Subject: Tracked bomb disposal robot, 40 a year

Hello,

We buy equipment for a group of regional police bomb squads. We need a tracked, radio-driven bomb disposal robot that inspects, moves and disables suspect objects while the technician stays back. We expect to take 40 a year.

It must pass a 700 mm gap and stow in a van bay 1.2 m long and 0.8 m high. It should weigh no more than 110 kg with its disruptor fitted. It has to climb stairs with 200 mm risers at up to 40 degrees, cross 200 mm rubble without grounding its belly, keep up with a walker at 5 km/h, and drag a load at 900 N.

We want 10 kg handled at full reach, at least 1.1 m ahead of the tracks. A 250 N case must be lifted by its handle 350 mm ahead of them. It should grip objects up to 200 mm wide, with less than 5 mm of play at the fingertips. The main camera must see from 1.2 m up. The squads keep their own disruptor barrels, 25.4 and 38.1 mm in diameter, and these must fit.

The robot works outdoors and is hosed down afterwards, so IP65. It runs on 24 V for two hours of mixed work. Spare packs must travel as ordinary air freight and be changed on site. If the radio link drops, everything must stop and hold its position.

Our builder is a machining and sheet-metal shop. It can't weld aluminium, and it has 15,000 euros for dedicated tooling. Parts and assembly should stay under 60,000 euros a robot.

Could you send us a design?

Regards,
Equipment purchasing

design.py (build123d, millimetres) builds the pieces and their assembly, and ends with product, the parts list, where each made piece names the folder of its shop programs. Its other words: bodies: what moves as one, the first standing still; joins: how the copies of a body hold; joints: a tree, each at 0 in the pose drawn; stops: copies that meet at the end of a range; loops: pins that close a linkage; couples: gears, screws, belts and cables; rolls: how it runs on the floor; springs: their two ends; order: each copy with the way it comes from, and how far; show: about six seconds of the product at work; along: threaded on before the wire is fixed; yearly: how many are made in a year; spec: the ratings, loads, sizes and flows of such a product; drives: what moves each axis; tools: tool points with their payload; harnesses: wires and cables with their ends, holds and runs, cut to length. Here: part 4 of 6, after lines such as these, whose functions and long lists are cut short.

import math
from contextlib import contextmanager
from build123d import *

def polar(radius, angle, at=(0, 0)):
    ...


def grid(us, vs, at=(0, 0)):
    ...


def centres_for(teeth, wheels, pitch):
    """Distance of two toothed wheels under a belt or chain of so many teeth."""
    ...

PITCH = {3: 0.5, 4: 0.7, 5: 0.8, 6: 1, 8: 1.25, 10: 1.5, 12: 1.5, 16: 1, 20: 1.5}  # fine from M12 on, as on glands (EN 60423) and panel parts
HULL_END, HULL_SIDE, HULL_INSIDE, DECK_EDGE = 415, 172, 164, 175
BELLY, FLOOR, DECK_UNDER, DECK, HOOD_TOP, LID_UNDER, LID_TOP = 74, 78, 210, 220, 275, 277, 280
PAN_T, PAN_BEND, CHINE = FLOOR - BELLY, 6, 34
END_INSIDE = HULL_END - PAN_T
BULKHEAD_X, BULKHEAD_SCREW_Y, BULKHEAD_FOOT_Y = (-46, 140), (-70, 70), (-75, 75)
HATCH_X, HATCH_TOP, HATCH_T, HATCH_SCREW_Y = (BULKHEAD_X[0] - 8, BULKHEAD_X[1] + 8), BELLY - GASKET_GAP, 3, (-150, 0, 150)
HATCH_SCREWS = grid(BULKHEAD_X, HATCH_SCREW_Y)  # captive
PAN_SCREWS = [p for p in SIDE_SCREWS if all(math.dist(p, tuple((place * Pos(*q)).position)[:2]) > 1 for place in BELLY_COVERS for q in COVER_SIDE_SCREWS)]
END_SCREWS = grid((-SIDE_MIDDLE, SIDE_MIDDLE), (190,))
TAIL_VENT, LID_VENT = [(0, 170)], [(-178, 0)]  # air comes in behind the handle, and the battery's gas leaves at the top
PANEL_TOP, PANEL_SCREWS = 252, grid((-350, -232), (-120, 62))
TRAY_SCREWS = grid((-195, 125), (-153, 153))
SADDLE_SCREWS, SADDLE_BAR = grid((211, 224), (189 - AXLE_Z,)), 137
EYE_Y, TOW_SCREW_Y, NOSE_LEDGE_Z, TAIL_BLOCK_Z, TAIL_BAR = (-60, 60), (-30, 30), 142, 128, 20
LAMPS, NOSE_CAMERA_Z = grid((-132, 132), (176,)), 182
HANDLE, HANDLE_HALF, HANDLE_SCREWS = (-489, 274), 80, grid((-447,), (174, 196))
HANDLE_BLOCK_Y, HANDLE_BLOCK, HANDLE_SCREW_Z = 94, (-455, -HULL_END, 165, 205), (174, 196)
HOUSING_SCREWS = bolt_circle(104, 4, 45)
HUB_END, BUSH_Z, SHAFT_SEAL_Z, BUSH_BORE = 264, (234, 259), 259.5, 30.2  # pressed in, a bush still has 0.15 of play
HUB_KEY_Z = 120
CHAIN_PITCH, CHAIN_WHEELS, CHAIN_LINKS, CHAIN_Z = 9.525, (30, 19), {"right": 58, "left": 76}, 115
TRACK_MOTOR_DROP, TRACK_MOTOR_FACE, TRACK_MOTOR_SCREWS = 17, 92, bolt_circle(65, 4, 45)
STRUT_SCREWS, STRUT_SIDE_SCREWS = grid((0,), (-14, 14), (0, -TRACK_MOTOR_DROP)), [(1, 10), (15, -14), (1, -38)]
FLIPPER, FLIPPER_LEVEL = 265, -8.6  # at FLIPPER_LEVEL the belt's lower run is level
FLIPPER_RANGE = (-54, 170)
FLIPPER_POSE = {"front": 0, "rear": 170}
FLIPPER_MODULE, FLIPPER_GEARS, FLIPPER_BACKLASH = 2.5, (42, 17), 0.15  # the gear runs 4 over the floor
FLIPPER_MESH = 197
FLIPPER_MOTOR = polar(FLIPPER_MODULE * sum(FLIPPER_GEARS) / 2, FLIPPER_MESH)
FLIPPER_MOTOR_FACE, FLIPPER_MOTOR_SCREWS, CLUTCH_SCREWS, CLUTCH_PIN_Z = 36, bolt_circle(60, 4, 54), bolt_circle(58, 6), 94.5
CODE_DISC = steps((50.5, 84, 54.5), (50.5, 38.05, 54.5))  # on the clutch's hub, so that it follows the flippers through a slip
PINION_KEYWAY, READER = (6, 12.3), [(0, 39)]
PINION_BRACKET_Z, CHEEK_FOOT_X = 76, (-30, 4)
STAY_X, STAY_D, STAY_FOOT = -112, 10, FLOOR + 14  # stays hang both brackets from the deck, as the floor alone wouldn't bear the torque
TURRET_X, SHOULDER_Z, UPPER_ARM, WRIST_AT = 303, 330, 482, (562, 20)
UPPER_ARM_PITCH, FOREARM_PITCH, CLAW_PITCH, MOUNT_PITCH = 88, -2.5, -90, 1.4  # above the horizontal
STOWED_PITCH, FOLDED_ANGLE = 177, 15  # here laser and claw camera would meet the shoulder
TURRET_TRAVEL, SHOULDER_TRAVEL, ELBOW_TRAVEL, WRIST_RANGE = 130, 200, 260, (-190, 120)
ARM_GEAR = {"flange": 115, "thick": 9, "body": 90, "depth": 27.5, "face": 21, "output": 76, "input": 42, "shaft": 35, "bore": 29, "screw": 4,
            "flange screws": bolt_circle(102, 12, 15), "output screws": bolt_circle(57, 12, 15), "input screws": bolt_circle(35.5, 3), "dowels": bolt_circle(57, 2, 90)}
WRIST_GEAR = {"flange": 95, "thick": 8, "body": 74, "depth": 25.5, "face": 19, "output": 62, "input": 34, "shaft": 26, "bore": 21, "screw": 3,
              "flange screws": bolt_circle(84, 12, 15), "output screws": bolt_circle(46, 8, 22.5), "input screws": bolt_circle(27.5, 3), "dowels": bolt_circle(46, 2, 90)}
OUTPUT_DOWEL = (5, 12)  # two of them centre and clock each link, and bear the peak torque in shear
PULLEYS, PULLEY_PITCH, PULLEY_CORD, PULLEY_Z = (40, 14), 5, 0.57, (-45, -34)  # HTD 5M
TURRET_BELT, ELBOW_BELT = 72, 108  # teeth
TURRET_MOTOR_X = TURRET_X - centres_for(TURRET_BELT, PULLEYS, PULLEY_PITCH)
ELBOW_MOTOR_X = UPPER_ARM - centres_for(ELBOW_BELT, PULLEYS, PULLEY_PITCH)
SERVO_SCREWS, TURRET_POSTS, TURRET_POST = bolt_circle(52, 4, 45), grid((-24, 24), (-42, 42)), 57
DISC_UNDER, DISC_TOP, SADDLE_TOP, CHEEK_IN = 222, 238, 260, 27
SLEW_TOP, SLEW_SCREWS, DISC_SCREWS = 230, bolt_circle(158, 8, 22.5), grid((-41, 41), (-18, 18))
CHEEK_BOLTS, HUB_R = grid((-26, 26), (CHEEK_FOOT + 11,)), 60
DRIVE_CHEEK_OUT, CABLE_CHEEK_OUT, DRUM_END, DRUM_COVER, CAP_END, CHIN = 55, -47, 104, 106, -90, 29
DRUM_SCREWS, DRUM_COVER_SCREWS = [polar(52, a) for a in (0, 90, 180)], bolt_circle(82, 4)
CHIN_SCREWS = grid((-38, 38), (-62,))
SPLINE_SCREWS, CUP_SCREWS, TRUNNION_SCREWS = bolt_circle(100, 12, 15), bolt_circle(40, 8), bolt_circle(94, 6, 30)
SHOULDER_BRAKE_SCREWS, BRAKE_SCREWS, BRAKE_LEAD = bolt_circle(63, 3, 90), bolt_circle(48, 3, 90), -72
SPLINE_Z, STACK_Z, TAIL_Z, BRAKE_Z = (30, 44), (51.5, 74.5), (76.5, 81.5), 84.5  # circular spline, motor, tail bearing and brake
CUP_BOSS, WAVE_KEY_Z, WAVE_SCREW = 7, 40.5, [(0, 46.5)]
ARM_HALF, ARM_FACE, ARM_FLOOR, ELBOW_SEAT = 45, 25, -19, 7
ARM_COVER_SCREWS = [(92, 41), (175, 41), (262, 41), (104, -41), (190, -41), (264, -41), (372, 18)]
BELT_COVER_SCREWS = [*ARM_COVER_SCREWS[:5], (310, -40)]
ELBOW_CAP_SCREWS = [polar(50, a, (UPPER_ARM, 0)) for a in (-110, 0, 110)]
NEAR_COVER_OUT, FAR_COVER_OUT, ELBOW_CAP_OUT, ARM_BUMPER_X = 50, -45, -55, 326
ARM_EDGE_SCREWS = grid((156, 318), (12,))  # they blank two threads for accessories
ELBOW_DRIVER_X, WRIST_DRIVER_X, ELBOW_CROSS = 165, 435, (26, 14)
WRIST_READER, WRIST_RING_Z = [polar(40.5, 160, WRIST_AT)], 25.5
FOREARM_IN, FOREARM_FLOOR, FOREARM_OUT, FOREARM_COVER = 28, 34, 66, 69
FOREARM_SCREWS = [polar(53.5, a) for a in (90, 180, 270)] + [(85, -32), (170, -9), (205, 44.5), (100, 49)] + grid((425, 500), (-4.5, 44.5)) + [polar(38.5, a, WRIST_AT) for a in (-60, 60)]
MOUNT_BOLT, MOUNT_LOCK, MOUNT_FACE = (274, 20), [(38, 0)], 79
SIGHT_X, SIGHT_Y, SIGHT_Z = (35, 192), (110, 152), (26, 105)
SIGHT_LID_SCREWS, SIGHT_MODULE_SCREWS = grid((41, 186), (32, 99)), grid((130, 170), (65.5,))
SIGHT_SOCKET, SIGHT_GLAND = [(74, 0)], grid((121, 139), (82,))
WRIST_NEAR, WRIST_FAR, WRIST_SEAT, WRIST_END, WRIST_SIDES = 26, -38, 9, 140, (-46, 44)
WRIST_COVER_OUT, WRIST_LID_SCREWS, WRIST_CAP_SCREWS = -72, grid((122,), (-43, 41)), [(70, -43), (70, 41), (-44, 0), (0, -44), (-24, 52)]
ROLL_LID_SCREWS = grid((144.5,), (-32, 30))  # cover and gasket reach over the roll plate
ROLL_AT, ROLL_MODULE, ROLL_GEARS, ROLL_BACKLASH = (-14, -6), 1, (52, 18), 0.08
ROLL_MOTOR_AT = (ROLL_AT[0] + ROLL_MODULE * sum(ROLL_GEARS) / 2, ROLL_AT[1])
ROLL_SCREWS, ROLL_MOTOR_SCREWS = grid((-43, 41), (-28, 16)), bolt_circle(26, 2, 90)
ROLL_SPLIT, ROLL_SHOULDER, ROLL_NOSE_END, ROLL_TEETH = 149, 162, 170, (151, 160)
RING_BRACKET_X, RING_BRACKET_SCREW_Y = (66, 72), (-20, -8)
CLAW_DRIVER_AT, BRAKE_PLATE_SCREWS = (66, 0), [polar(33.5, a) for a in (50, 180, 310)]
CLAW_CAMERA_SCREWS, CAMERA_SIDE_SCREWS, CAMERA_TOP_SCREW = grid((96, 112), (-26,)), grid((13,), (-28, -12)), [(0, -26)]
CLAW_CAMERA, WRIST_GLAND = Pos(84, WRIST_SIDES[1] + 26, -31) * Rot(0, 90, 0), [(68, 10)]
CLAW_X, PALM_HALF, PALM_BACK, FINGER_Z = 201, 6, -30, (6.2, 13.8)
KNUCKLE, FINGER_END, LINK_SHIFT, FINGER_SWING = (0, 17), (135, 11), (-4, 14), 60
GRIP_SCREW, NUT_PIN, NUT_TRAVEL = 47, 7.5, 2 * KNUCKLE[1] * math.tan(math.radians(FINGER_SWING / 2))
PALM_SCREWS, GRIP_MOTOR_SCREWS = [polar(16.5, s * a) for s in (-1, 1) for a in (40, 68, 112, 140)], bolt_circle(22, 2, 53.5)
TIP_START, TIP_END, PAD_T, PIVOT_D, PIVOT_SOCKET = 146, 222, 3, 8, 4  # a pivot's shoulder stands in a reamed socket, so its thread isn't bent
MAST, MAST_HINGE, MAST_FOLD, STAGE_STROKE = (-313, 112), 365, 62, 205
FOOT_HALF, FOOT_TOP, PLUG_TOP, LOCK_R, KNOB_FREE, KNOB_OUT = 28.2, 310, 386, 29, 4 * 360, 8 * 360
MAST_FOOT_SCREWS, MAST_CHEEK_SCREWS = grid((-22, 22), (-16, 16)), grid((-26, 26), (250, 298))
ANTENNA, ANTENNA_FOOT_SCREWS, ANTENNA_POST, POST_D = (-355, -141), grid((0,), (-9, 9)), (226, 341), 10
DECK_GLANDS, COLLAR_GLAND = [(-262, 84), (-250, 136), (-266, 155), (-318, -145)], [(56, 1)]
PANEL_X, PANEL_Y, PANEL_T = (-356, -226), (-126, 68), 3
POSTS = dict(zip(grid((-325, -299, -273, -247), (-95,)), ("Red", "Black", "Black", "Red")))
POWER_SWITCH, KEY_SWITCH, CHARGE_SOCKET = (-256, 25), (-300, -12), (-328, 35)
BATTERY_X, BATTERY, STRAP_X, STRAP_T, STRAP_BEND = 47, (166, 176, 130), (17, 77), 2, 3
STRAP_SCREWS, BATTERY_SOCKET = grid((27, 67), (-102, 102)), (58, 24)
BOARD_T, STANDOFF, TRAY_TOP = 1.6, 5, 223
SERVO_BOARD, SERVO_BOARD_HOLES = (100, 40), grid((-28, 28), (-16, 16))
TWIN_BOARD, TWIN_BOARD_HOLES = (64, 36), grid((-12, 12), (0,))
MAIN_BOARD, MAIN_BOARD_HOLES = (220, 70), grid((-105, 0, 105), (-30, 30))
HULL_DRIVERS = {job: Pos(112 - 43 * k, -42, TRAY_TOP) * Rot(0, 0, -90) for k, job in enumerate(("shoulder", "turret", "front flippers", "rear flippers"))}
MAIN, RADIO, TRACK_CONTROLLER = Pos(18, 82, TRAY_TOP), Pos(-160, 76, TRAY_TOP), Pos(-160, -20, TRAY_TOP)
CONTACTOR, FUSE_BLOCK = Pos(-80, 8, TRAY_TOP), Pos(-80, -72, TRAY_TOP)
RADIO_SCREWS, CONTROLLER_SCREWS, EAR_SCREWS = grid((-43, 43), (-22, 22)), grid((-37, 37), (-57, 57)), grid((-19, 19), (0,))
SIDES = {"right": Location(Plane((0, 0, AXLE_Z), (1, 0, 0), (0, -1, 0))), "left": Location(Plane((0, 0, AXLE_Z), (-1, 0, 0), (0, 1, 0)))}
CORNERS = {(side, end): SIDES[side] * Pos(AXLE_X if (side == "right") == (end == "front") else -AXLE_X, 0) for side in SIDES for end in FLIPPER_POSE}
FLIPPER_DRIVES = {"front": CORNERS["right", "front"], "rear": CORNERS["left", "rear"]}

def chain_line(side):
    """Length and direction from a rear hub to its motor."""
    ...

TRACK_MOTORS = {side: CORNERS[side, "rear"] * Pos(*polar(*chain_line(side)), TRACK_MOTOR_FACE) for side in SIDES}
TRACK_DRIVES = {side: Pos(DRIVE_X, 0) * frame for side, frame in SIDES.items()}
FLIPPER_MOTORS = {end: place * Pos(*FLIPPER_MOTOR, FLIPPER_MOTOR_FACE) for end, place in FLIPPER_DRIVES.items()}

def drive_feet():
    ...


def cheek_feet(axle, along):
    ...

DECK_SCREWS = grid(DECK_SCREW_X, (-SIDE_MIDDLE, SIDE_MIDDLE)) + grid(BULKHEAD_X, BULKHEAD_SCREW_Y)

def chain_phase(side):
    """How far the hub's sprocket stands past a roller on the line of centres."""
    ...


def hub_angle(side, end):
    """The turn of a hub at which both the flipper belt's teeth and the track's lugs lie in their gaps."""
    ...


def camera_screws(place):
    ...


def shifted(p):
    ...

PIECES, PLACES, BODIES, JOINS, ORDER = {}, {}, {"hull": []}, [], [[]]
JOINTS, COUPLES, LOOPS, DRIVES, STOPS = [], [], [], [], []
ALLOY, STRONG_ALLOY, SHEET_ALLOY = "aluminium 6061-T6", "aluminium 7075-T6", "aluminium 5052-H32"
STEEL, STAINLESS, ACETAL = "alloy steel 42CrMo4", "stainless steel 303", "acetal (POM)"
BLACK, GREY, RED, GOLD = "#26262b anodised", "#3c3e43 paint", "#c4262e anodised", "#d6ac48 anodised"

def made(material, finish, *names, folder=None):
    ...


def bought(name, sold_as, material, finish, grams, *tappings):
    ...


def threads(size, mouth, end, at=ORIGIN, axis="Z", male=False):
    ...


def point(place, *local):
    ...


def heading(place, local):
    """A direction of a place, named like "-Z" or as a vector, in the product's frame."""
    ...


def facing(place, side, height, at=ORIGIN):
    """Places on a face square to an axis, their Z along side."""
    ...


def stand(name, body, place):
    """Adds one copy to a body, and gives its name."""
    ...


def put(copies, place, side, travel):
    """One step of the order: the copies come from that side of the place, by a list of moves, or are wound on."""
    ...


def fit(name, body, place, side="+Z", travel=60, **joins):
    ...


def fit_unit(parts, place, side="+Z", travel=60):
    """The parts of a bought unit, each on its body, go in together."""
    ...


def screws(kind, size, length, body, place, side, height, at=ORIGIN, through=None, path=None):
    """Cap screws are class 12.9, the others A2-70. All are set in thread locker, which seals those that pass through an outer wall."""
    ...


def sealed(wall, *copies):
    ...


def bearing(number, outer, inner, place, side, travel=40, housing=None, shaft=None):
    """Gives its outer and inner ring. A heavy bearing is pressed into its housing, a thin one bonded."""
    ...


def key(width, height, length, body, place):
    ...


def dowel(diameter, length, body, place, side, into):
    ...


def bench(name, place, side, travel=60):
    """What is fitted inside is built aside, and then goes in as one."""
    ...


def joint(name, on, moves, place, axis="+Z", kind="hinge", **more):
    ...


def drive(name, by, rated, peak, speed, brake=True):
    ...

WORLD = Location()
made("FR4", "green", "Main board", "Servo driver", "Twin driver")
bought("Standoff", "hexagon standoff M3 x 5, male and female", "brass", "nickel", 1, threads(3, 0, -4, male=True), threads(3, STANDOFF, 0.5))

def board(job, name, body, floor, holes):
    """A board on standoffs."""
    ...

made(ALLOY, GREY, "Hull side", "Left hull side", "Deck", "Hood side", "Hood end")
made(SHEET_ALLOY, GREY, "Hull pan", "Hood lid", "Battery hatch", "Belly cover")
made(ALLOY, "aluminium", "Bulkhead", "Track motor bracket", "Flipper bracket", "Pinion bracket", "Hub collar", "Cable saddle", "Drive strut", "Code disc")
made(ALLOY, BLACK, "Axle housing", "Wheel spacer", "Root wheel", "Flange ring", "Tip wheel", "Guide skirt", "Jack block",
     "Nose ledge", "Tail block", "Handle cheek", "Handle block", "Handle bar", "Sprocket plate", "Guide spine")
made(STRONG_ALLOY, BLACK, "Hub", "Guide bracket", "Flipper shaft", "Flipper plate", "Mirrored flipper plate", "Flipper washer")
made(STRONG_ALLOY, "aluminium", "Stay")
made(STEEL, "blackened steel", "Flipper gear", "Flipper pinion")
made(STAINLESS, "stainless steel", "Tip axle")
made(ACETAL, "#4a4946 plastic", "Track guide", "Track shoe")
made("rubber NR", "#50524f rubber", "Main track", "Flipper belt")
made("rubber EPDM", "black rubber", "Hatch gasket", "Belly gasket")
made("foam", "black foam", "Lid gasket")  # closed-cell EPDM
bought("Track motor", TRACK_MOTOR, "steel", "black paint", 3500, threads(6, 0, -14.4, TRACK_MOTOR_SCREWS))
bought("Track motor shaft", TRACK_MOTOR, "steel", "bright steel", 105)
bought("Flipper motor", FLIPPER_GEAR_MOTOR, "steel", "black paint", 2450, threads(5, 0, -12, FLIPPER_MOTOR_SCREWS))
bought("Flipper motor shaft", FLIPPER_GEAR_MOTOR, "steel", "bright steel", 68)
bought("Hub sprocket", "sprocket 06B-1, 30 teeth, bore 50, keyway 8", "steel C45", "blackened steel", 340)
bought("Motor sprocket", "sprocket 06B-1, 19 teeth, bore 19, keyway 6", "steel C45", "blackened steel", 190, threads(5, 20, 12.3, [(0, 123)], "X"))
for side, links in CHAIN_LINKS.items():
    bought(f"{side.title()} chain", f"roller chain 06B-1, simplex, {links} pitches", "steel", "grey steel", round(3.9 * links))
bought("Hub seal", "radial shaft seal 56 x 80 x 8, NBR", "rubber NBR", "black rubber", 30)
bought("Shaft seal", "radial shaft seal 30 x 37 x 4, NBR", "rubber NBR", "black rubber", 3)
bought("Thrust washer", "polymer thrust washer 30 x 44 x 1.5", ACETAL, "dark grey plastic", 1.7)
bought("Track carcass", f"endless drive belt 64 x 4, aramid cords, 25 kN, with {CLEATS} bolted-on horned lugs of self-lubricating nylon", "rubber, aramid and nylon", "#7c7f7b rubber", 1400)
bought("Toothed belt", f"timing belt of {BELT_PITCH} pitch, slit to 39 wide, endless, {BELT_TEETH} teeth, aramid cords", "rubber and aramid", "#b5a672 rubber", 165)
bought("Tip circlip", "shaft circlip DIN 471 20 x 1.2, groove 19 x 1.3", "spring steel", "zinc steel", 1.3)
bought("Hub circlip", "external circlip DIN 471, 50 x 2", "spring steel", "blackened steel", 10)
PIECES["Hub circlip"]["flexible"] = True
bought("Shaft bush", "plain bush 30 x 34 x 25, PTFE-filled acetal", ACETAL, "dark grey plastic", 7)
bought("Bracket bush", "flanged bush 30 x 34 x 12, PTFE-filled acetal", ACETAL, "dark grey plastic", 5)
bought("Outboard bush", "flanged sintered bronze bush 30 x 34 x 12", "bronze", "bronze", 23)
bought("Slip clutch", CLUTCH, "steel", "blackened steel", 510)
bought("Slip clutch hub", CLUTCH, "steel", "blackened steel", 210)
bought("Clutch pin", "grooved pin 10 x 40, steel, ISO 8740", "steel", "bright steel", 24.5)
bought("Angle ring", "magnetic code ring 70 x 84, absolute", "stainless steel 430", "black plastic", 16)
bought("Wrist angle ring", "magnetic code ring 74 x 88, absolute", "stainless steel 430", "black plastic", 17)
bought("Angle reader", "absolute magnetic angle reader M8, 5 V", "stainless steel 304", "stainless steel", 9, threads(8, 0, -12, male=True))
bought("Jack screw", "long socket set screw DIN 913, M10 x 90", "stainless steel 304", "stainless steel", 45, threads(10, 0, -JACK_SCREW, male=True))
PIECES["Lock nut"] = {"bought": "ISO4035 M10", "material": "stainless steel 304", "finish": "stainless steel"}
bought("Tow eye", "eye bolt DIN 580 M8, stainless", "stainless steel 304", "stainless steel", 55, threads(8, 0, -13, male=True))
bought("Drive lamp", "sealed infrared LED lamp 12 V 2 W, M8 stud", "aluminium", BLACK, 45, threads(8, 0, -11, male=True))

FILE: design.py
bought("Drive camera", "sealed colour camera 12 V 1.5 W, 40 x 40, balanced video", "aluminium", BLACK, 90,
       threads(3, 0, -6, grid((-16, 16), (-16, 16))), threads(3, -20, -13, CAMERA_SIDE_SCREWS, "Y"), threads(4, 20, 12, CAMERA_TOP_SCREW, "X"))
bought("Thumb screw", "knurled thumb screw M4 x 6, high head 14", "stainless steel 303", "stainless steel", 13, threads(4, 0, -6, male=True))
bought("Vent", "membrane vent plug M20 x 1.5, IP67, 1.8 cm2 open", "PA6", "black plastic", 6, threads(20, 0, -10, male=True))
bought("Vent nut", "gland lock nut M20 x 1.5", "PA6", "black plastic", 1.6, threads(20, 5, 0))
PIECES["Thin nut"] = {"bought": "ISO4035 M8", "material": "stainless steel 304", "finish": "stainless steel"}


def meshed(gears, line, driven_angle):
    """The turn of a pinion whose gap meets the wheel's tooth; line is the way from wheel to pinion."""
    return line + 180 + 180 / gears[1] + (line - driven_angle) * gears[0] / gears[1]


def vent(wall, place, thickness):
    sealed(wall, fit("Vent", "hull", place, travel=15))
    fit("Vent nut", "hull", place * Pos(0, 0, -thickness - 5), "-Z", 12)


pan = fit("Hull pan", "hull", WORLD)  # each of its screw holes lies inside a sealed face
sealed(pan, fit("Nose ledge", "hull", Pos(HULL_END, 0, NOSE_LEDGE_Z), "+X"))
screws("Button", 6, 16, "hull", WORLD, "-X", END_INSIDE, grid(TOW_SCREW_Y, (NOSE_LEDGE_Z,)))
tail_block = fit("Tail block", "hull", Pos(-HULL_END, 0, TAIL_BLOCK_Z), "-X")
sealed(pan, tail_block)

screws("Button", 6, 16, "hull", WORLD, "+X", -END_INSIDE, grid(TOW_SCREW_Y, (TAIL_BLOCK_Z,)), through=tail_block)
for y in EYE_Y:
    fit("Tow eye", "hull", Pos(HULL_END + 14, y, NOSE_LEDGE_Z + 7.5), travel=15)
    fit("Tow eye", "hull", Pos(-HULL_END - TAIL_BAR, y, TAIL_BLOCK_Z) * Rot(0, -90, 0), travel=15)
for side, x in (("+X", HULL_END), ("-X", -HULL_END)):
    for place in facing(WORLD, side, x, LAMPS):
        sealed(pan, fit("Drive lamp", "hull", place, travel=15))
        fit("Thin nut", "hull", place * Pos(0, 0, -PAN_T - 4), "-Z", 12)
vent(pan, facing(WORLD, "-X", -HULL_END, TAIL_VENT)[0], PAN_T)
NOSE_CAMERA = Pos(END_INSIDE, 0, NOSE_CAMERA_Z) * Rot(0, 90, 0)
sealed(pan, fit("Drive camera", "hull", NOSE_CAMERA, "-Z"))
screws("Button", 3, 8, "hull", NOSE_CAMERA, "+Z", PAN_T, grid((-16, 16), (-16, 16)))
with bench("handle", WORLD, "-X", 60):
    fit("Handle bar", "hull", Pos(HANDLE[0], 0, HANDLE[1]) * Rot(90, 0, 0))
    for s, side, inside in ((-1, "-Y", "+Y"), (1, "+Y", "-Y")):
        fit("Handle cheek", "hull", Pos(0, s * (HANDLE_HALF + 4)), side)
        screws("Button", 8, 20, "hull", WORLD, side, s * (HANDLE_HALF + 8), [HANDLE])
        sealed(pan, fit("Handle block", "hull", Pos(0, s * HANDLE_BLOCK_Y), side))
        screws("Button", 6, 20, "hull", WORLD, inside, s * HANDLE_HALF, HANDLE_SCREWS)
screws("Button", 6, 16, "hull", WORLD, "+X", -END_INSIDE, grid((-HANDLE_BLOCK_Y, HANDLE_BLOCK_Y), HANDLE_SCREW_Z))

HUBS = {corner: place * Rot(0, 0, hub_angle(*corner)) for corner, place in CORNERS.items()}
HULL_SIDES, hubs, hub_sprockets, motor_sprockets, stayed = {}, {}, {}, {}, []
for side, frame in SIDES.items():
    with bench(f"{side} side", frame, "+Y", 200):
        HULL_SIDES[side] = fit("Hull side" if side == "right" else "Left hull side", "hull", frame)
        fit("Cable saddle", "hull", frame, "-Z")
        screws("Button", 4, 16, "hull", frame, "+Z", HULL_SIDE, SADDLE_SCREWS, through=HULL_SIDES[side])
        for end in FLIPPER_POSE:
            axle, place, wheel = CORNERS[side, end], HUBS[side, end], f"{side} {end} wheel"
            housing = fit("Axle housing", "hull", axle, "-Z")
            sealed(HULL_SIDES[side], housing)
            screws("Cap", 5, 14, "hull", axle, "-Z", 158, HOUSING_SCREWS, through=housing)
            rings = [bearing("6010", "hull", wheel, axle * Pos(0, 0, z), way_in, housing=housing)[1] for z, way_in in ((130, "-Z"), (152, "+Z"))]
            fit("Hub seal", "hull", axle * Pos(0, 0, 168), press=housing)
            hub = hubs[side, end] = fit("Hub", wheel, place, travel=100)
            JOINS.extend([ring, hub, "press"] for ring in rings)
            if end == "rear":
                key(8, 7, 16, wheel, place * Pos(21, 0, HUB_KEY_Z))
                hub_sprockets[side] = fit("Hub sprocket", wheel, place, "-Z")
            else:
                fit("Hub collar", wheel, place, "-Z")
            fit("Hub circlip", wheel, place * Pos(0, 0, 108), "-Z", 10)
            fit("Shaft bush", wheel, place, press=hub)
            joint(f"{side} track" if end == "rear" else f"{side} idler", "hull", wheel, Pos(point(axle, 0, 0, 150)), "+Y")
sealed(pan, *HULL_SIDES.values())
screws("Button", 4, 12, "hull", WORLD, "-Z", BELLY, PAN_SCREWS)
screws("Button", 4, 12, "hull", WORLD, "+X", HULL_END, END_SCREWS)
screws("Button", 4, 12, "hull", WORLD, "-X", -HULL_END, END_SCREWS)
for x in BULKHEAD_X:
    sealed(pan, fit("Bulkhead", "hull", Pos(x, 0), travel=160))
screws("Button", 4, 12, "hull", WORLD, "-Z", BELLY, grid(BULKHEAD_X, BULKHEAD_FOOT_Y))

with bench("track drives", WORLD, "+Z", 160):
    for side, place in TRACK_MOTORS.items():
        rotor, frame = f"{side} track motor", TRACK_DRIVES[side]
        turn = chain_line(side)[1] + chain_phase(side) * CHAIN_WHEELS[0] / CHAIN_WHEELS[1]
        shaft = place * Pos(0, 0, -TRACK_MOTOR_FACE) * Rot(0, 0, turn)
        with bench(f"{side} track drive", frame, "+Z", 200):
            sealed(pan, fit("Track motor bracket", "hull", frame))
            sealed(HULL_SIDES[side], fit("Drive strut", "hull", frame))
            screws("Cap", 6, 16, "hull", frame, "-Z", TRACK_MOTOR_FACE + 6.2, STRUT_SCREWS)
            motor = fit_unit([("Track motor", "hull"), ("Track motor shaft", rotor, turn)], place, "-Z")
            screws("Hex", 6, 20, "hull", place, "+Z", 10, TRACK_MOTOR_SCREWS)  # a spanner reaches them through the hand hole, to tension the chain
            key(6, 6, 16, rotor, shaft * Pos(6, 0, HUB_KEY_Z))
            motor_sprockets[side] = fit("Motor sprocket", rotor, shaft)
            screws("Set", 5, 8, rotor, shaft, "+X", 20, [(0, 123)])
        joint(rotor, "hull", rotor, Pos(point(place)), "+Y")
        drive(f"{side} track", motor, 35, 80, 830)
screws("Button", 6, 12, "hull", WORLD, "-Z", BELLY, drive_feet())
for side, frame in TRACK_DRIVES.items():
    screws("Button", 6, 20, "hull", frame, "+Z", HULL_SIDE, STRUT_SIDE_SCREWS)
    belt = fit(f"{side.title()} chain", "hull", CORNERS[side, "rear"] * Rot(0, 0, chain_line(side)[1]), "wound")
    COUPLES.append({"follows": f"{side} track motor", "drive": f"{side} track", "between": [motor_sprockets[side], hub_sprockets[side]], "belt": belt})

for end, axle in FLIPPER_DRIVES.items():
    pair, rotor, place = f"{end} flippers", f"{end} flipper motor", FLIPPER_MOTORS[end]
    raised = FLIPPER_LEVEL + FLIPPER_POSE[end]
    shaft, turn = axle * Rot(0, 0, raised), meshed(FLIPPER_GEARS, FLIPPER_MESH, raised)
    with bench(f"{end} flipper drive", WORLD, "+Z", 160):
        bracket = fit("Flipper bracket", "hull", axle * Pos(0, 0, FLIPPER_MOTOR_FACE))
        fit("Bracket bush", "hull", facing(axle, "-Z", FLIPPER_MOTOR_FACE)[0], press=bracket)
        fit("Angle reader", "hull", facing(axle, "-Z", FLIPPER_MOTOR_FACE, READER)[0])
        motor = fit_unit([("Flipper motor", "hull"), ("Flipper motor shaft", rotor, turn)], place, "-Z")
        screws("Cap", 5, 14, "hull", place, "+Z", 5, FLIPPER_MOTOR_SCREWS)
        key(6, 6, 28, rotor, place * Rot(0, 0, turn) * Pos(6, 0, 26))
        pinion = fit("Flipper pinion", rotor, place * Rot(0, 0, turn) * Pos(0, 0, -FLIPPER_MOTOR_FACE), glue=motor[1])
        with bench(f"{end} clutch", axle, "+Z", 60):
            wheel = fit("Flipper gear", pair, shaft)
            clutch = fit_unit([("Slip clutch", pair), ("Slip clutch hub", pair)], shaft)
            screws("Cap", 6, 30, pair, shaft, "+Z", 88, CLUTCH_SCREWS)
            disc = fit("Code disc", pair, shaft, "-Z", glue=clutch[1])
            fit("Angle ring", pair, shaft * Pos(0, 0, CODE_DISC[0][1] - 1.5), "-Z", glue=disc)
        with bench(f"{end} pinion bracket", axle, "+Z", 40):
            outboard = fit("Pinion bracket", "hull", axle * Pos(0, 0, PINION_BRACKET_Z))
            fit("Outboard bush", "hull", facing(axle, "-Z", PINION_BRACKET_Z, [FLIPPER_MOTOR])[0], press=outboard)
    sealed(pan, bracket, outboard)
    stayed += [bracket, outboard]
    cross_shaft = fit("Flipper shaft", pair, shaft, travel=600)
    screws("Button", 6, 12, "hull", WORLD, "-Z", BELLY, cheek_feet(axle, CHEEK_FOOT_X))  # the shaft has lined the bracket's bush up with the two in the hubs
    for side in SIDES:
        fit("Shaft seal", f"{side} {end} wheel", HUBS[side, end] * Pos(0, 0, SHAFT_SEAL_Z), travel=30, press=hubs[side, end])
    fit("Clutch pin", pair, facing(shaft, "+Y", -20, [(0, CLUTCH_PIN_Z)])[0], "+Z" if end == "front" else "-Z", 44, press=cross_shaft)
    joint(pair, "hull", pair, axle, range=[limit - FLIPPER_POSE[end] for limit in FLIPPER_RANGE])
    joint(rotor, "hull", rotor, place)
    COUPLES.append({"follows": rotor, "drive": pair, "ratio": -FLIPPER_GEARS[0] / FLIPPER_GEARS[1], "between": [pinion, wheel]})
    drive(pair, motor, 232, 280, 15)  # 97 N m through the spur pair; lifting the hull takes 175, or 228 with 10 kg at full reach, and the clutch slips at the peak


# Deck
made(ALLOY, BLACK, "Slew housing", "Turret disc", "Turret saddle", "Drive cheek", "Cable cheek", "Motor drum", "Drum cover", "Cable drum", "Upper arm", "Trunnion",
     "Arm cover", "Belt cover", "Forearm", "Forearm cover", "Mount plate", "Laser bar", "Sight housing", "Sight lid",
     "Wrist housing", "Wrist cover", "Roll plate", "Roll nose", "Camera bracket")
made(ALLOY, "aluminium", "Joint pulley", "Turret motor plate", "Brake plate", "Slip ring bracket")
made("PA6", "white plastic", "Wrist tube")
made(STRONG_ALLOY, "aluminium", "Shoulder spigot", "Shoulder shaft", "Wrist hub")
made(STRONG_ALLOY, BLACK, "Palm", "Finger", "Finger link", "Sight post")
made(STRONG_ALLOY, GOLD, "Finger tip")
for colour, finish in (("Red", RED), ("Gold", GOLD)):
    made(ALLOY, finish, f"{colour} barrel clamp")
    made(ALLOY, finish, f"{colour} laser holder", folder="laser_holder")
made(STEEL, "blackened steel", "Roll spindle")
made("phosphor bronze", "bronze", "Grip nut")
made(ACETAL, "white plastic", "Wire tube")
made("PA12", "black plastic", "Slip ring carrier")
made("rubber NBR", "black rubber", "Finger pad", "Arm gasket", "Belt gasket", "Forearm gasket", "Wrist gasket", "Head gasket")
# High-torque strain wave gears: N m at 2000 rpm, without end at 480 rpm or less, and at the peak
WAVE_TORQUES = {20: (52, 64, 120), 25: (87, 140, 229), 32: (178, 281, 484)}
WAVE_RATIO, WAVE_EFFICIENCY, BELT_EFFICIENCY = 160, 0.73, 0.97
for name, unit, size, grams in (("Arm", ARM_GEAR, 25, (1428, 420, 200)), ("Wrist", WRIST_GEAR, 20, (938, 276, 130))):  # bearings and seals are inside the units
    sold_as = f"strain wave reducer, high-torque hollow unit {size} with three-bolt input and dowelled output, {WAVE_RATIO} to 1, {WAVE_TORQUES[size][0]} N m, bore {unit['bore']}"
    input_end = -unit["depth"] - 6
    bought(f"{name} reducer", sold_as, "alloy steel", "grey steel", grams[0])
    bought(f"{name} reducer output", sold_as, "bearing steel", "grey steel", grams[1], threads(4, unit["face"], unit["face"] - 8, unit["output screws"]))
    bought(f"{name} reducer input", sold_as, "alloy steel", "bright steel", grams[2], threads(3, input_end, input_end + 7, unit["input screws"]))
CUP_SET = f"strain wave reducer, high-torque cup component set 32, {WAVE_RATIO} to 1, {WAVE_TORQUES[32][0]} N m"
SERVO = "flat brushless servo motor 68 mm, 24 V 5 A, 0.6 N m, 1400 rpm, spring brake 1 N m, Hall sensors and battery-less multi-turn absolute encoder"
ROLL_GEAR_MOTOR = "planetary gear motor 32 mm, 24 V 40 W, 44 rpm, 7 N m, spring brake 2 W and multi-turn absolute encoder"
GRIP_GEAR_MOTOR = "lead screw gear motor 26 mm, 24 V 30 W, 250 rpm, 0.9 N m, M6 screw on thrust bearings"
SLIP_RING = "capsule slip ring 12.4 mm, 6 ways, 2 A"
bought("Circular spline", CUP_SET, "alloy steel", "grey steel", 450)
bought("Flexspline", CUP_SET, "alloy steel", "bright steel", 160)
bought("Wave generator", CUP_SET, "bearing steel", "bright steel", 280, threads(4, 15.7, 9.3, WAVE_SCREW, "X"))
bought("Servo motor", SERVO, "steel", "black paint", 780, threads(4, 0, -9.6, SERVO_SCREWS))
bought("Servo motor shaft", SERVO, "steel", "bright steel", 11)
bought("Motor pulley", "timing pulley HTD 5M, 14 teeth, 9 wide, D-bore 8, tapped M3", "aluminium", "aluminium", 10, threads(3, 8.4, 3.5, axis="X"))
bought("Split grommet", "split cable grommet 14 x 7", "rubber EPDM", "black rubber", 1.5)
bought("Motor spacer", "aluminium spacer 10 x 5.3 x 57", "aluminium", "aluminium", 9)
for name, teeth in (("Turret belt", TURRET_BELT), ("Elbow belt", ELBOW_BELT)):
    bought(name, f"timing belt HTD 5M, 9 wide, endless, {teeth} teeth", "rubber CR", "black rubber", round(teeth * 0.17))
for name, motor, brake, grams in (("Shoulder", "85 x 23, bore 51, 2.4 N m at 5 A", "3.2 N m, 71 x 19, D-bore 12", (470, 170, 350, 40)),
                                  ("Wrist", "60 x 10, bore 33, 0.5 N m at 4 A", "1.3 N m, 56 x 12, D-bore 21", (140, 50, 150, 25))):
    bought(f"{name} stator", f"potted frameless torque motor 24 V, {motor}, embedded Hall sensors", "laminated steel and copper", "copper", grams[0])
    bought(f"{name} rotor", f"potted frameless torque motor 24 V, {motor}, embedded Hall sensors", "steel ring with neodymium magnets", "nickel", grams[1])
    bought(f"{name} brake", f"thin spring-applied brake 24 V 6 W, {brake}", "steel", "zinc steel", grams[2])
    bought(f"{name} brake disc", f"thin spring-applied brake 24 V 6 W, {brake}", "steel", "grey steel", grams[3])
bought("Roll motor", ROLL_GEAR_MOTOR, "steel", "bright steel", 330, threads(3, 0, -7.2, ROLL_MOTOR_SCREWS))
bought("Roll motor shaft", ROLL_GEAR_MOTOR, "steel", "bright steel", 6)
bought("Roll pinion", "spur gear module 1, 18 teeth, ground hub 10, D-bore 6", "hardened steel", "blackened steel", 18)
bought("Pinion bush", "wrapped bronze and PTFE bush 10 x 12 x 5", "bronze", "bronze", 1.4)
bought("Grip motor", GRIP_GEAR_MOTOR, "steel", "bright steel", 170, threads(3, 0, -7.2, GRIP_MOTOR_SCREWS))
bought("Grip screw", GRIP_GEAR_MOTOR, "stainless steel 303", "stainless steel", 11, threads(6, GRIP_SCREW, 2, male=True))
bought("Slip ring", SLIP_RING, "plastic", "black plastic", 5)
bought("Slip ring rotor", SLIP_RING, "plastic", "black plastic", 1)
bought("Finger pivot", "shoulder screw 8 x 12, M6 x 8", STEEL, "zinc steel", 11, threads(6, 0, -8, male=True))
bought("Arm bumper", "rubber buffer 16 x 10, M6 stud", "rubber NR", "black rubber", 4, threads(6, 0, -7, male=True))
bought("Mount bolt", "heavy hexagon bolt M12 x 1.5 x 30, head 22, with captive washer", "stainless steel 304", "stainless steel", 72, threads(12, 0, -30, male=True))
bought("Barrel", "recoilless disruptor, bought complete, outer form only", "stainless steel", "stainless steel", 2300)
bought("Aiming laser", "green aiming laser module 5 V 0.5 W, M10 stud", "aluminium", BLACK, 55, threads(10, 0, -10, male=True))
bought("Mount lamp", "LED spot lamp 5 V 1 W, M10 stud", "aluminium", BLACK, 22, threads(10, 0, -10, male=True))
bought("Sight module", "twin camera and lidar rangefinder module, 24 V 6 W, CAN, with switched balanced video and 5 V outputs", "aluminium", "black plastic", 160,
       threads(3, SIGHT_Y[0], SIGHT_Y[0] + 8, SIGHT_MODULE_SCREWS, "Y"))
bought("Sight window", "glass window 61 x 22 x 1.5", "glass", "clear", 5)
for name, cables in (("Cable gland", "3 to 6.5"), ("Thin cable gland", "2 to 5")):
    bought(name, f"cable gland M12 x 1.5, for cables of {cables}", "PA6", "black plastic", 4, threads(12, 0, -8, male=True))
bought("Small cable gland", "cable gland M8, for cables of 2.5 to 4.5", "brass", "nickel", 7, threads(8, 0, -5, male=True))
bought("Sight socket", "sealed panel socket M12, 8 ways, with M16 thread", "brass", "nickel", 22, threads(16, 0, -9, male=True))

TURRET, POLE = Pos(TURRET_X, 0), Pos(*MAST)
SHOULDER = Location(Plane((TURRET_X, 0, SHOULDER_Z), (1, 0, 0), (0, -1, 0)))
UPPER = SHOULDER * Rot(0, 0, UPPER_ARM_PITCH)
FORE = UPPER * Pos(UPPER_ARM, 0) * Rot(0, 0, FOREARM_PITCH - UPPER_ARM_PITCH)
MOUNT = FORE * Pos(*MOUNT_BOLT) * Rot(0, 0, MOUNT_PITCH - FOREARM_PITCH)
WRIST = FORE * Pos(*WRIST_AT) * Rot(0, 0, CLAW_PITCH - FOREARM_PITCH)
ROLL = WRIST * Pos(0, *ROLL_AT) * Location(Plane.YZ)
CLAW = WRIST * Pos(CLAW_X, *ROLL_AT)


def wave_drive(input_torque, size):
    """Rated and peak torque of a joint: what its motor gives through the gear, as far as the gear bears it."""
    _, endless, peak = WAVE_TORQUES[size]
    return min(round(input_torque * WAVE_RATIO * WAVE_EFFICIENCY), endless), peak


def output_dowels(unit, body, place, output):
    for spot in facing(place, "+Z", unit["face"] - OUTPUT_DOWEL[1] / 2, unit["dowels"]):
        dowel(*OUTPUT_DOWEL, body, spot, "+Z", output)


def belt_stage(name, fixed, moving, place, side, through=None):
    """A hollow reducer with its pulley; the motor lies along +X of place. Gives the pulley."""
    rotor = f"{name} input"
    with bench(f"{name} reducer", place, side, 90):
        unit = fit_unit([("Arm reducer", fixed), ("Arm reducer output", moving, OUTPUT_TURN[name]), ("Arm reducer input", rotor)], place)
        output_dowels(ARM_GEAR, moving, place * Rot(0, 0, OUTPUT_TURN[name]), unit[1])
        pulley = fit("Joint pulley", rotor, place, "-Z")
        screws("Cap", 3, 14, rotor, place, "-Z", PULLEY_Z[0] + 3.5, ARM_GEAR["input screws"])
    screws("Cap", 4, 16, fixed, place, side, ARM_GEAR["thick"] if side == "+Z" else 0, ARM_GEAR["flange screws"], through)
    joint(rotor, fixed, rotor, place)
    COUPLES.append({"follows": rotor, "drive": name, "ratio": -WAVE_RATIO, "between": [unit[2], unit[1]], "unit": True})
    return pulley


def servo(name, fixed, place, wall):
    """A servo motor behind a wall, with its pulley."""
    rotor = f"{name} motor"
    motor = fit_unit([("Servo motor", fixed), ("Servo motor shaft", rotor)], place, "-Z", 80)
    screws("Button", 4, 12, fixed, place, "+Z", wall, SERVO_SCREWS)
    # The motor gives 194 N m at the joint. The gear's 140 limits the mean of a work cycle; a lift of seconds takes 143 (10 kg at full reach) or 182 (250 N), and the brake then holds it
    drive(name, motor, *wave_drive(0.6 * PULLEYS[0] / PULLEYS[1] * BELT_EFFICIENCY, 25), 18)
    hub = place * Pos(0, 0, 13.5 if wall > 4 else 12.5)
    pulley = fit("Motor pulley", rotor, hub)
    screws("Set", 3, 4, rotor, hub, "+X", 7.48)
    return pulley


def belt_up(name, fixed, place, teeth, small, large):
    belt = fit(f"{name.title()} belt", fixed, place * Pos(0, 0, sum(PULLEY_Z) / 2), "wound")
    joint(f"{name} motor", fixed, f"{name} motor", place * Pos(centres_for(teeth, PULLEYS, PULLEY_PITCH), 0, sum(PULLEY_Z) / 2))
    COUPLES.append({"follows": f"{name} motor", "drive": f"{name} input", "between": [small, large], "belt": belt})


OUTPUT_TURN = {"turret": 0, "elbow": FOREARM_PITCH - UPPER_ARM_PITCH}
with bench("deck", WORLD, "+Z", 200):
    deck = fit("Deck", "hull", WORLD)
    gear_place = TURRET * Pos(0, 0, DECK_UNDER - ARM_GEAR["thick"]) * Rot(0, 0, 180)
    large = belt_stage("turret", "hull", "turret", gear_place, "-Z", deck)
    STAYS = [p for axle in FLIPPER_DRIVES.values() for p in cheek_feet(axle, (STAY_X,))]
    screws("Set", 6, 20, "hull", WORLD, "+Z", DECK, STAYS, through=deck)
    slew_housing = fit("Slew housing", "hull", TURRET)
    slew = bearing("RA13008", "hull", "turret", TURRET * Pos(0, 0, DISC_UNDER), "+Z", housing=slew_housing)
    disc = fit("Turret disc", "turret", TURRET, glue=slew[1])
    screws("Cap", 4, 16, "turret", TURRET, "+Z", DISC_UNDER + 10, ARM_GEAR["output screws"])
    screws("Cap", 5, 20, "hull", TURRET, "-Z", DECK_UNDER, SLEW_SCREWS, through=slew_housing)  # last, when the disc has centred the housing on the reducer
    sealed(deck, slew_housing)
    TURRET_MOTOR = Pos(TURRET_MOTOR_X, 0, DECK_UNDER - TURRET_POST - 4) * Rot(0, 0, 180)
    for spot in facing(TURRET_MOTOR, "+Z", 4, TURRET_POSTS):
        fit("Motor spacer", "hull", spot, "-Z")
    with bench("turret motor", WORLD, "-Z", 80):
        fit("Turret motor plate", "hull", TURRET_MOTOR)
        small = servo("turret", "hull", TURRET_MOTOR, 4)
    screws("Cap", 5, 70, "hull", TURRET_MOTOR, "-Z", 0, TURRET_POSTS, through=deck)
    belt_up("turret", "hull", gear_place, TURRET_BELT, small, large)
    for at, bracket in zip(STAYS, stayed):
        sealed(bracket, fit("Stay", "hull", Pos(*at), "-Z", 12))
    sealed(deck, fit("Mast foot", "hull", POLE))
    screws("Cap", 6, 20, "hull", POLE, "-Z", DECK_UNDER, MAST_FOOT_SCREWS)
    for s, side in ((-1, "-Y"), (1, "+Y")):
        fit("Mast cheek", "hull", POLE * Pos(0, s * (FOOT_HALF + 4)), travel=120)
        screws("Button", 5, 16, "hull", POLE, side, s * (FOOT_HALF + 8), MAST_CHEEK_SCREWS)
    sealed(deck, fit("Antenna foot", "hull", Pos(*ANTENNA)))
    screws("Button", 4, 16, "hull", Pos(*ANTENNA), "-Z", DECK_UNDER, ANTENNA_FOOT_SCREWS)
    deck_glands = [fit("Thin cable gland" if k else "Cable gland", "hull", spot, travel=12) for k, spot in enumerate(facing(WORLD, "+Z", DECK, DECK_GLANDS))]
    foot_gland = fit("Thin cable gland", "hull", POLE * Pos(0, 0, 240), travel=12)
screws("Cap", 4, 16, "hull", WORLD, "+Z", DECK - 4.4, DECK_SCREWS, through=deck)
screws("Button", 6, 30, "hull", WORLD, "-Z", BELLY, STAYS)
sealed(deck, pan, *HULL_SIDES.values(), *deck_glands, "Arm reducer-1")


# Battery, electronics and panel
made(ALLOY, GREY, "Panel box")
made(SHEET_ALLOY, "aluminium", "Battery strap", "Board tray")
made("foam", "black foam", "Battery pad")
ROTARY_SWITCH = "sealed rotary switch with knob, M16, 24 V 10 A"
bought("Battery", "sealed lead-acid AGM battery pack 24 V 13 Ah, XT90 socket", "lead and ABS", "dark grey plastic", 9800)
bought("Track controller", "twin brushless motor controller 24 V, phase current 2 x 40 A and 2 x 60 A for 30 s, battery current limit, CAN, brake outputs", "aluminium", "black paint", 380)
bought("Radio", "two-antenna radio with video encoder, 12 V 8 W", "aluminium", "aluminium", 150)
bought("Contactor", "DC contactor 100 A, coil 24 V 3 W, screw terminals", "plastic and copper", "black plastic", 90)
bought("Fuse block", "fuse block with time-lag fuses of 30 A and 5 A and a negative bus, screw terminals", "plastic and copper", "black plastic", 45)
bought("Power switch", ROTARY_SWITCH, "brass", "nickel", 25, threads(16, 0, -20, male=True))
bought("Power knob", ROTARY_SWITCH, "PA6", "black plastic", 12)
bought("Key switch", "sealed key switch with key, M16, 24 V 4 A", "brass", "chrome", 35, threads(16, 0, -20, male=True))
bought("Charge socket", "sealed charging socket with cap, M16, 24 V 7 A", "PA6", "black plastic", 28, threads(16, 0, -16, male=True))
bought("Hatch screw", "captive button screw M5 x 18, with retaining washer", "stainless steel 304", "stainless steel", 3.5, threads(5, -8, -18, male=True))
PIECES["Strap nut"] = {"bought": "ISO10511 M4", "material": "stainless steel 304", "finish": "stainless steel"}
bought("Panel nut", "panel nut M16 x 1", "brass", "nickel", 3, threads(16, 3, 0))
for colour in ("Red", "Black"):
    bought(f"{colour} post", f"insulated binding post M8, {colour.lower()}", "brass and PA6", f"{colour.lower()} plastic", 14, threads(8, 0, -9, male=True))

with bench("tray", WORLD, "+Z", 80):
    fit("Board tray", "hull", WORLD)
    board("main", "Main board", "hull", MAIN, MAIN_BOARD_HOLES)
    for job, place in HULL_DRIVERS.items():
        board(job, "Servo driver", "hull", place, SERVO_BOARD_HOLES)
    for name, place, holes in (("Track controller", TRACK_CONTROLLER, CONTROLLER_SCREWS), ("Radio", RADIO, RADIO_SCREWS),
                               ("Contactor", CONTACTOR, EAR_SCREWS), ("Fuse block", FUSE_BLOCK, EAR_SCREWS)):
        fit(name, "hull", place)
        screws("Button", 3, 8, "hull", place, "+Z", 3, holes)
screws("Button", 4, 10, "hull", WORLD, "+Z", TRAY_TOP, TRAY_SCREWS)
with bench("battery", WORLD, "-Z", 145):
    hatch = fit("Battery hatch", "hull", WORLD)
    fit("Hatch gasket", "hull", WORLD)
    fit("Battery", "hull", Pos(BATTERY_X, 0, HATCH_TOP))
    with bench("battery strap", WORLD, "+Z", 140):
        strap = fit("Battery strap", "hull", WORLD)
        fit("Battery pad", "hull", WORLD, "-Z", 140, glue=strap)
    screws("Button", 4, 12, "hull", WORLD, "-Z", HATCH_TOP - HATCH_T, STRAP_SCREWS, through=hatch)
    for place in facing(WORLD, "+Z", HATCH_TOP + STRAP_T, STRAP_SCREWS):
        fit("Strap nut", "hull", place, travel=10)
put([stand("Hatch screw", "hull", place) for place in facing(WORLD, "-Z", HATCH_TOP - HATCH_T, HATCH_SCREWS)], WORLD, "-Z", 20)
with bench("panel", WORLD, "+Z", 60):
    panel = fit("Panel box", "hull", WORLD)
    for at, colour in POSTS.items():
        sealed(panel, fit(f"{colour} post", "hull", Pos(*at, PANEL_TOP)))
        fit("Thin nut", "hull", Pos(*at, PANEL_TOP - PANEL_T - 4), "-Z")
    switch = fit_unit([("Power switch", "hull"), ("Power knob", "power knob")], Pos(*POWER_SWITCH, PANEL_TOP))
    sealed(panel, switch[0], fit("Key switch", "hull", Pos(*KEY_SWITCH, PANEL_TOP)), fit("Charge socket", "hull", Pos(*CHARGE_SOCKET, PANEL_TOP)))
    for at in (POWER_SWITCH, KEY_SWITCH, CHARGE_SOCKET):
        fit("Panel nut", "hull", Pos(*at, PANEL_TOP - PANEL_T - 3), "-Z")
screws("Button", 4, 40, "hull", WORLD, "+Z", PANEL_TOP, PANEL_SCREWS, through=panel)
sealed(deck, panel)
joint("power knob", "hull", "power knob", Pos(*POWER_SWITCH, PANEL_TOP), range=[0, 90], holds_by=switch)


# Turret and arm
tube = fit("Wire tube", "turret", gear_place, travel=100, press=disc)
grommet = fit("Split grommet", "turret", gear_place, press=tube)
saddle = fit("Turret saddle", "turret", TURRET)
screws("Cap", 6, 25, "turret", TURRET, "+Z", DISC_TOP + 13, DISC_SCREWS)
joint("turret", "hull", "turret", TURRET * Pos(0, 0, DECK), range=[-TURRET_TRAVEL, TURRET_TRAVEL])

with bench("shoulder", WORLD, "+Z", 80):
    arm = fit("Upper arm", "upper arm", UPPER)
    gear_place = UPPER * Pos(UPPER_ARM, 0, ELBOW_SEAT) * Rot(0, 0, 180)
    large = belt_stage("elbow", "upper arm", "forearm", gear_place, "+Z")
    ELBOW_MOTOR = UPPER * Pos(ELBOW_MOTOR_X, 0, ARM_FLOOR) * Rot(0, 180, 0)
    belt_up("elbow", "upper arm", gear_place, ELBOW_BELT, servo("elbow", "upper arm", ELBOW_MOTOR, 6), large)
    board("elbow", "Servo driver", "upper arm", UPPER * Pos(ELBOW_DRIVER_X, 0, ARM_FLOOR), SERVO_BOARD_HOLES)
    fit("Arm bumper", "upper arm", facing(UPPER, "+Y", ARM_HALF, [(ARM_BUMPER_X, 12)])[0])
    trunnion = fit("Trunnion", "upper arm", UPPER, "-Z")
    screws("Button", 4, 12, "upper arm", UPPER, "-Z", -ARM_FACE, TRUNNION_SCREWS)
    fit("Angle ring", "upper arm", UPPER * Pos(0, 0, -ARM_FACE - 1.5), "-Z", glue=trunnion)
    pilot = bearing("6801", "upper arm", "shoulder rotor", SHOULDER * Pos(0, 0, -5), "+Z", housing=arm)
    crossed = bearing("RA9008", "upper arm", "turret", SHOULDER * Pos(0, 0, 13), "+Z", housing=arm)
    cup = fit("Flexspline", "upper arm", UPPER)
    screws("Cap", 8, 20, "upper arm", UPPER, "+Z", CUP_BOSS, CUP_SCREWS)  # their friction carries 600 N m
    with bench("drive cheek", SHOULDER, "+Z", 60):
        near_cheek = fit("Drive cheek", "turret", SHOULDER)
        fit("Circular spline", "turret", SHOULDER, "-Z")
        fit("Shoulder spigot", "turret", SHOULDER, "-Z", glue=crossed[1])
        screws("Cap", 5, 25, "turret", SHOULDER, "+Z", 48, SPLINE_SCREWS)
    far_bearing = bearing("6810", "turret", "upper arm", SHOULDER * Pos(0, 0, -37), "-Z", shaft=trunnion)
screws("Cap", 10, 25, "turret", SHOULDER, "+Z", CHEEK_IN + 9, CHEEK_BOLTS)
with bench("cable cheek", SHOULDER, "-Z", 40):
    far_cheek = fit("Cable cheek", "turret", SHOULDER, glue=far_bearing[0])
    shoulder_reader = fit("Angle reader", "turret", facing(SHOULDER, "-Z", -39, READER)[0])
screws("Cap", 10, 25, "turret", SHOULDER, "-Z", -CHEEK_IN - 9, CHEEK_BOLTS)
with bench("shoulder rotor", SHOULDER, "+Z", 80):
    shaft = fit("Shoulder shaft", "shoulder rotor", SHOULDER)
    magnets = fit("Shoulder rotor", "shoulder rotor", SHOULDER, "-Z", 90, glue=shaft)
    key(5, 5, 16, "shoulder rotor", SHOULDER * Pos(4, 0, WAVE_KEY_Z))
    wave = fit("Wave generator", "shoulder rotor", SHOULDER, "-Z", 70)
    screws("Set", 4, 6, "shoulder rotor", SHOULDER, "+X", 15, WAVE_SCREW)
with bench("motor drum", SHOULDER, "+Z", 70):
    can = fit("Motor drum", "turret", SHOULDER)
    tail = bearing("6801", "turret", "shoulder rotor", SHOULDER * Pos(0, 0, TAIL_Z[0]), "-Z", housing=can)
    windings = fit("Shoulder stator", "turret", SHOULDER, "-Z", glue=can)
JOINS.extend([ring[1], shaft, "press"] for ring in (pilot, tail))

screws("Cap", 4, 12, "turret", SHOULDER, "+Z", DRIVE_CHEEK_OUT + 5, DRUM_SCREWS)
screws("Button", 4, 40, "turret", SHOULDER, "+Z", DRIVE_CHEEK_OUT + CHIN, CHIN_SCREWS)
fit_unit([("Shoulder brake", "turret"), ("Shoulder brake disc", "shoulder rotor")], SHOULDER * Pos(0, 0, BRAKE_Z))
screws("Cap", 3, 20, "turret", SHOULDER, "+Z", BRAKE_Z + 16, SHOULDER_BRAKE_SCREWS)
joint("shoulder", "turret", "upper arm", SHOULDER, range=[STOWED_PITCH - SHOULDER_TRAVEL - UPPER_ARM_PITCH, STOWED_PITCH - UPPER_ARM_PITCH])
joint("shoulder rotor", "turret", "shoulder rotor", SHOULDER * Pos(0, 0, sum(TAIL_Z) / 2))
COUPLES.append({"follows": "shoulder rotor", "drive": "shoulder", "ratio": -WAVE_RATIO, "between": [wave, cup], "unit": True})
drive("shoulder", [windings, magnets], *wave_drive(2.4, 32), 12)  # 10 kg at full reach takes 261 N m

with bench("forearm", FORE, "+Z", 150):
    housing = fit("Wrist housing", "wrist", WRIST)
    windings = fit("Wrist stator", "wrist", WRIST, travel=80, glue=housing)
    gear_place = WRIST * Pos(0, 0, WRIST_SEAT)
    with bench("wrist reducer", WRIST, "+Z", 100):
        unit = fit_unit([("Wrist reducer", "wrist"), ("Wrist reducer output", "forearm", FOREARM_PITCH - CLAW_PITCH), ("Wrist reducer input", "wrist rotor")], gear_place)
        output_dowels(WRIST_GEAR, "forearm", gear_place * Rot(0, 0, FOREARM_PITCH - CLAW_PITCH), unit[1])
        hub = fit("Wrist hub", "wrist rotor", WRIST, "-Z")
        screws("Cap", 3, 16, "wrist rotor", WRIST, "-Z", -33, WRIST_GEAR["input screws"])
        magnets = fit("Wrist rotor", "wrist rotor", WRIST, "-Z", glue=hub)
    screws("Cap", 3, 14, "wrist", gear_place, "+Z", WRIST_GEAR["thick"], WRIST_GEAR["flange screws"])
    fit("Wrist angle ring", "wrist", WRIST * Pos(0, 0, WRIST_RING_Z), glue=unit[0])
    wrist_gland = fit("Thin cable gland", "wrist", facing(WRIST, "+Y", WRIST_SIDES[1], WRIST_GLAND)[0], travel=12)
    fit("Slip ring bracket", "wrist", WRIST, "-Z", 80)
    screws("Button", 3, 10, "wrist", WRIST, "+Z", WRIST_NEAR, grid((sum(RING_BRACKET_X) / 2,), RING_BRACKET_SCREW_Y), through=housing)
    fit("Brake plate", "wrist", WRIST, "-Z")
    screws("Button", 3, 10, "wrist", WRIST, "-Z", WRIST_FAR - 4, BRAKE_PLATE_SCREWS)
    WRIST_BRAKE = facing(WRIST, "-Z", WRIST_FAR - 4)[0]
    fit_unit([("Wrist brake", "wrist"), ("Wrist brake disc", "wrist rotor", 180)], WRIST_BRAKE)
    screws("Button", 3, 16, "wrist", WRIST_BRAKE, "+Z", 12, BRAKE_SCREWS)
    board("claw", "Twin driver", "wrist", WRIST_BRAKE * Pos(*CLAW_DRIVER_AT), TWIN_BOARD_HOLES)
    forearm = fit("Forearm", "forearm", FORE)
    screws("Cap", 4, 12, "forearm", FORE * Pos(*WRIST_AT), "+Z", FOREARM_FLOOR, WRIST_GEAR["output screws"])
    wrist_reader = fit("Angle reader", "forearm", facing(FORE, "+Z", FOREARM_IN + 12, WRIST_READER)[0], glue=forearm)
    fit("Wrist tube", "forearm", WRIST, travel=130, glue=forearm)
    fit("Wire tube", "forearm", FORE * Pos(0, 0, ELBOW_SEAT), travel=120, press=forearm)
    board("wrist", "Servo driver", "forearm", FORE * Pos(WRIST_DRIVER_X, WRIST_AT[1], FOREARM_FLOOR), SERVO_BOARD_HOLES)
screws("Cap", 4, 12, "forearm", FORE, "+Z", FOREARM_FLOOR, ARM_GEAR["output screws"])
folding = FOLDED_ANGLE - 180 - FOREARM_PITCH + UPPER_ARM_PITCH
joint("elbow", "upper arm", "forearm", FORE * Pos(0, 0, 20), range=[folding, folding + ELBOW_TRAVEL])
joint("wrist", "forearm", "wrist", WRIST * Pos(0, 0, 20), range=[limit - CLAW_PITCH + FOREARM_PITCH for limit in WRIST_RANGE])
joint("wrist rotor", "wrist", "wrist rotor", WRIST)
COUPLES.append({"follows": "wrist rotor", "drive": "wrist", "ratio": WAVE_RATIO, "between": [unit[2], unit[1]], "unit": True})
drive("wrist", [windings, magnets], *wave_drive(0.5, 20), 30)  # 10 kg held level takes 41 N m

with bench("claw", WRIST, "+X", 120):
    plate = fit("Roll plate", "wrist", WRIST)
    ROLL_MOTOR = WRIST * Pos(WRIST_END, *ROLL_MOTOR_AT) * Location(Plane.YZ)
    turn = meshed(ROLL_GEARS, 0, 0)
    roll_motor = fit_unit([("Roll motor", "wrist"), ("Roll motor shaft", "roll motor", turn)], ROLL_MOTOR, "-Z")
    screws("Button", 3, 14, "wrist", ROLL_MOTOR, "+Z", ROLL_SPLIT - WRIST_END, ROLL_MOTOR_SCREWS)
    pinion = fit("Roll pinion", "roll motor", ROLL_MOTOR * Rot(0, 0, turn), glue=roll_motor[1])
    rear = bearing("6807", "wrist", "claw", ROLL * Pos(0, 0, ROLL_SPLIT - 7), "+Z", housing=plate)
    spindle = fit("Roll spindle", "claw", ROLL, press=rear[1])
    with bench("roll nose", WRIST, "+X", 40):
        nose = fit("Roll nose", "wrist", WRIST)
        bearing("6808", "wrist", "claw", ROLL * Pos(0, 0, 161), "-Z", housing=nose, shaft=spindle)
        fit("Pinion bush", "wrist", ROLL_MOTOR * Pos(0, 0, 161 - WRIST_END), "-Z", press=nose)
    with bench("palm", WRIST, "+X", 120):
        palm = fit("Palm", "claw", CLAW)
        nut = fit("Grip nut", "grip nut", CLAW * Pos(-NUT_TRAVEL / 2, 0))
        grip_motor = fit_unit([("Grip motor", "claw"), ("Grip screw", "grip screw")], ROLL * Pos(0, 0, CLAW_X + PALM_BACK), "-Z")
        screws("Cap", 3, 14, "claw", CLAW, "+X", -21, GRIP_MOTOR_SCREWS)
    screws("Button", 3, 14, "claw", CLAW, "+X", -21, PALM_SCREWS)
    carrier = fit("Slip ring carrier", "claw", ROLL, "-Z", glue=grip_motor[0])
    ring = fit_unit([("Slip ring", "wrist"), ("Slip ring rotor", "claw")], ROLL * Pos(0, 0, 79), "-Z")
    JOINS.extend([[ring[1], carrier, "glue"], [ring[0], "Slip ring bracket-1", "glue"]])
screws("Cap", 3, 30, "wrist", WRIST, "+X", ROLL_SHOULDER + 1, ROLL_SCREWS)
joint("claw roll", "wrist", "claw", ROLL * Pos(0, 0, 155))
joint("roll motor", "wrist", "roll motor", ROLL_MOTOR)
COUPLES.append({"follows": "roll motor", "drive": "claw roll", "ratio": -ROLL_GEARS[0] / ROLL_GEARS[1], "between": [pinion, spindle]})
drive("claw roll", roll_motor, 19, 28, 90)
joint("grip", "claw", "grip screw", ROLL * Pos(0, 0, 168), range=[0, 360 * NUT_TRAVEL / PITCH[6]], axis="-Z")
joint("grip nut", "claw", "grip nut", CLAW, "+X", "slide", range=[0, NUT_TRAVEL])
COUPLES.append({"follows": "grip nut", "drive": "grip", "ratio": PITCH[6] / 360, "between": [nut, grip_motor[1]]})
STOPS.extend([{"joint": "grip nut", "at": 0, "between": ["Finger pad-1", "Finger pad-2"]}, {"joint": "grip nut", "at": NUT_TRAVEL, "between": [nut, palm]}])
drive("grip", grip_motor, 0.9, 1.5, 1500, brake=False)  # the screw locks itself; it pulls with 1900 N, and each pad presses with 150
for name, half in (("front", CLAW), ("rear", CLAW * Rot(180, 0, 0))):
    finger, link, tip = f"{name} finger", f"{name} link", f"{name} jaw"
    fit("Finger", finger, half)
    fit("Finger pivot", "claw", facing(half, "+Z", PALM_HALF - PIVOT_SOCKET, [KNUCKLE])[0], travel=22)
    fit("Finger link", link, half * Pos(*LINK_SHIFT, -sum(FINGER_Z)), "-Z")
    fit("Finger pivot", "claw", facing(half, "-Z", PIVOT_SOCKET - PALM_HALF, [shifted(KNUCKLE)])[0], travel=22)
    with bench(tip, half, "+X", 120):
        jaw = fit("Finger tip", tip, half)
        fit("Finger pad", tip, half, "-Y", glue=jaw)
    fit("Finger pivot", tip, facing(half, "+Z", PALM_HALF - PIVOT_SOCKET, [FINGER_END])[0], travel=22)
    fit("Finger pivot", tip, facing(half, "-Z", PIVOT_SOCKET - PALM_HALF, [shifted(FINGER_END)])[0], travel=22)
    joint(finger, "claw", finger, half * Pos(*KNUCKLE, 10))
    joint(link, "claw", link, half * Pos(*shifted(KNUCKLE), -10))
    joint(tip, finger, tip, half * Pos(*FINGER_END, 10))
    LOOPS.append({"between": [finger, "grip nut"], "type": "slot", "at": point(half, -NUT_TRAVEL / 2, 0, 10), "axis": heading(half, "+Z"),
                  "along": heading(half, polar(1, -90 - FINGER_SWING / 2))})
    LOOPS.append({"between": [link, tip], "at": point(half, *shifted(FINGER_END), -10), "axis": heading(half, "+Z")})

sealed(can, near_cheek, fit("Drum cover", "turret", SHOULDER))
screws("Button", 3, 8, "turret", SHOULDER, "+Z", DRUM_COVER, DRUM_COVER_SCREWS)
sealed(far_cheek, fit("Cable drum", "turret", SHOULDER, "-Z"))
screws("Cap", 4, 12, "turret", SHOULDER, "-Z", CABLE_CHEEK_OUT - 5, DRUM_SCREWS)
screws("Button", 4, 40, "turret", SHOULDER, "-Z", CABLE_CHEEK_OUT - CHIN, CHIN_SCREWS)
sealed(disc, saddle, near_cheek, far_cheek, can, "Cable drum-1", "Arm reducer output-1")
sealed(saddle, near_cheek, far_cheek)
sealed(arm, trunnion, "Arm reducer-2")
sealed(forearm, "Arm reducer output-2", "Wrist reducer output-1")
sealed("Wrist housing-1", "Wrist reducer-1", plate)
sealed(plate, nose)
fit("Arm gasket", "upper arm", UPPER)
fit("Arm cover", "upper arm", UPPER)
screws("Button", 3, 30, "upper arm", UPPER, "+Z", NEAR_COVER_OUT, ARM_COVER_SCREWS)
screws("Button", 6, 8, "upper arm", UPPER, "-Y", -ARM_HALF, ARM_EDGE_SCREWS, through="Upper arm-1")
fit("Belt gasket", "upper arm", UPPER, "-Z")
fit("Belt cover", "upper arm", UPPER, "-Z")
screws("Button", 3, 25, "upper arm", UPPER, "-Z", FAR_COVER_OUT, BELT_COVER_SCREWS)
screws("Button", 3, 35, "upper arm", UPPER, "-Z", ELBOW_CAP_OUT, ELBOW_CAP_SCREWS)
with bench("claw camera", WRIST, "+Y", 40):
    fit("Camera bracket", "wrist", WRIST)
    fit("Drive camera", "wrist", WRIST * CLAW_CAMERA, "+Y")
    screws("Cap", 3, 8, "wrist", WRIST, "-Y", WRIST_SIDES[1] + 3.5, camera_screws(CLAW_CAMERA))
screws("Button", 3, 12, "wrist", WRIST, "+Y", WRIST_SIDES[1] + 6, CLAW_CAMERA_SCREWS)
fit("Wrist gasket", "wrist", WRIST, "-Z")
fit("Wrist cover", "wrist", WRIST, "-Z")
screws("Button", 3, 10, "wrist", WRIST, "-Z", WRIST_FAR - 4, WRIST_LID_SCREWS + ROLL_LID_SCREWS)
screws("Cap", 3, 40, "wrist", WRIST, "-Z", WRIST_COVER_OUT, WRIST_CAP_SCREWS)
fit("Forearm gasket", "forearm", FORE)
with bench("forearm cover", FORE, "+Z"):
    forearm_cover = fit("Forearm cover", "forearm", FORE)
    sight_socket = fit("Sight socket", "forearm", facing(MOUNT, "+Z", FOREARM_COVER, SIGHT_SOCKET)[0])
    fit("Panel nut", "forearm", facing(MOUNT, "-Z", FOREARM_OUT, SIGHT_SOCKET)[0])
    sealed(forearm_cover, sight_socket)
screws("Button", 3, 8, "forearm", FORE, "+Z", FOREARM_COVER, FOREARM_SCREWS)
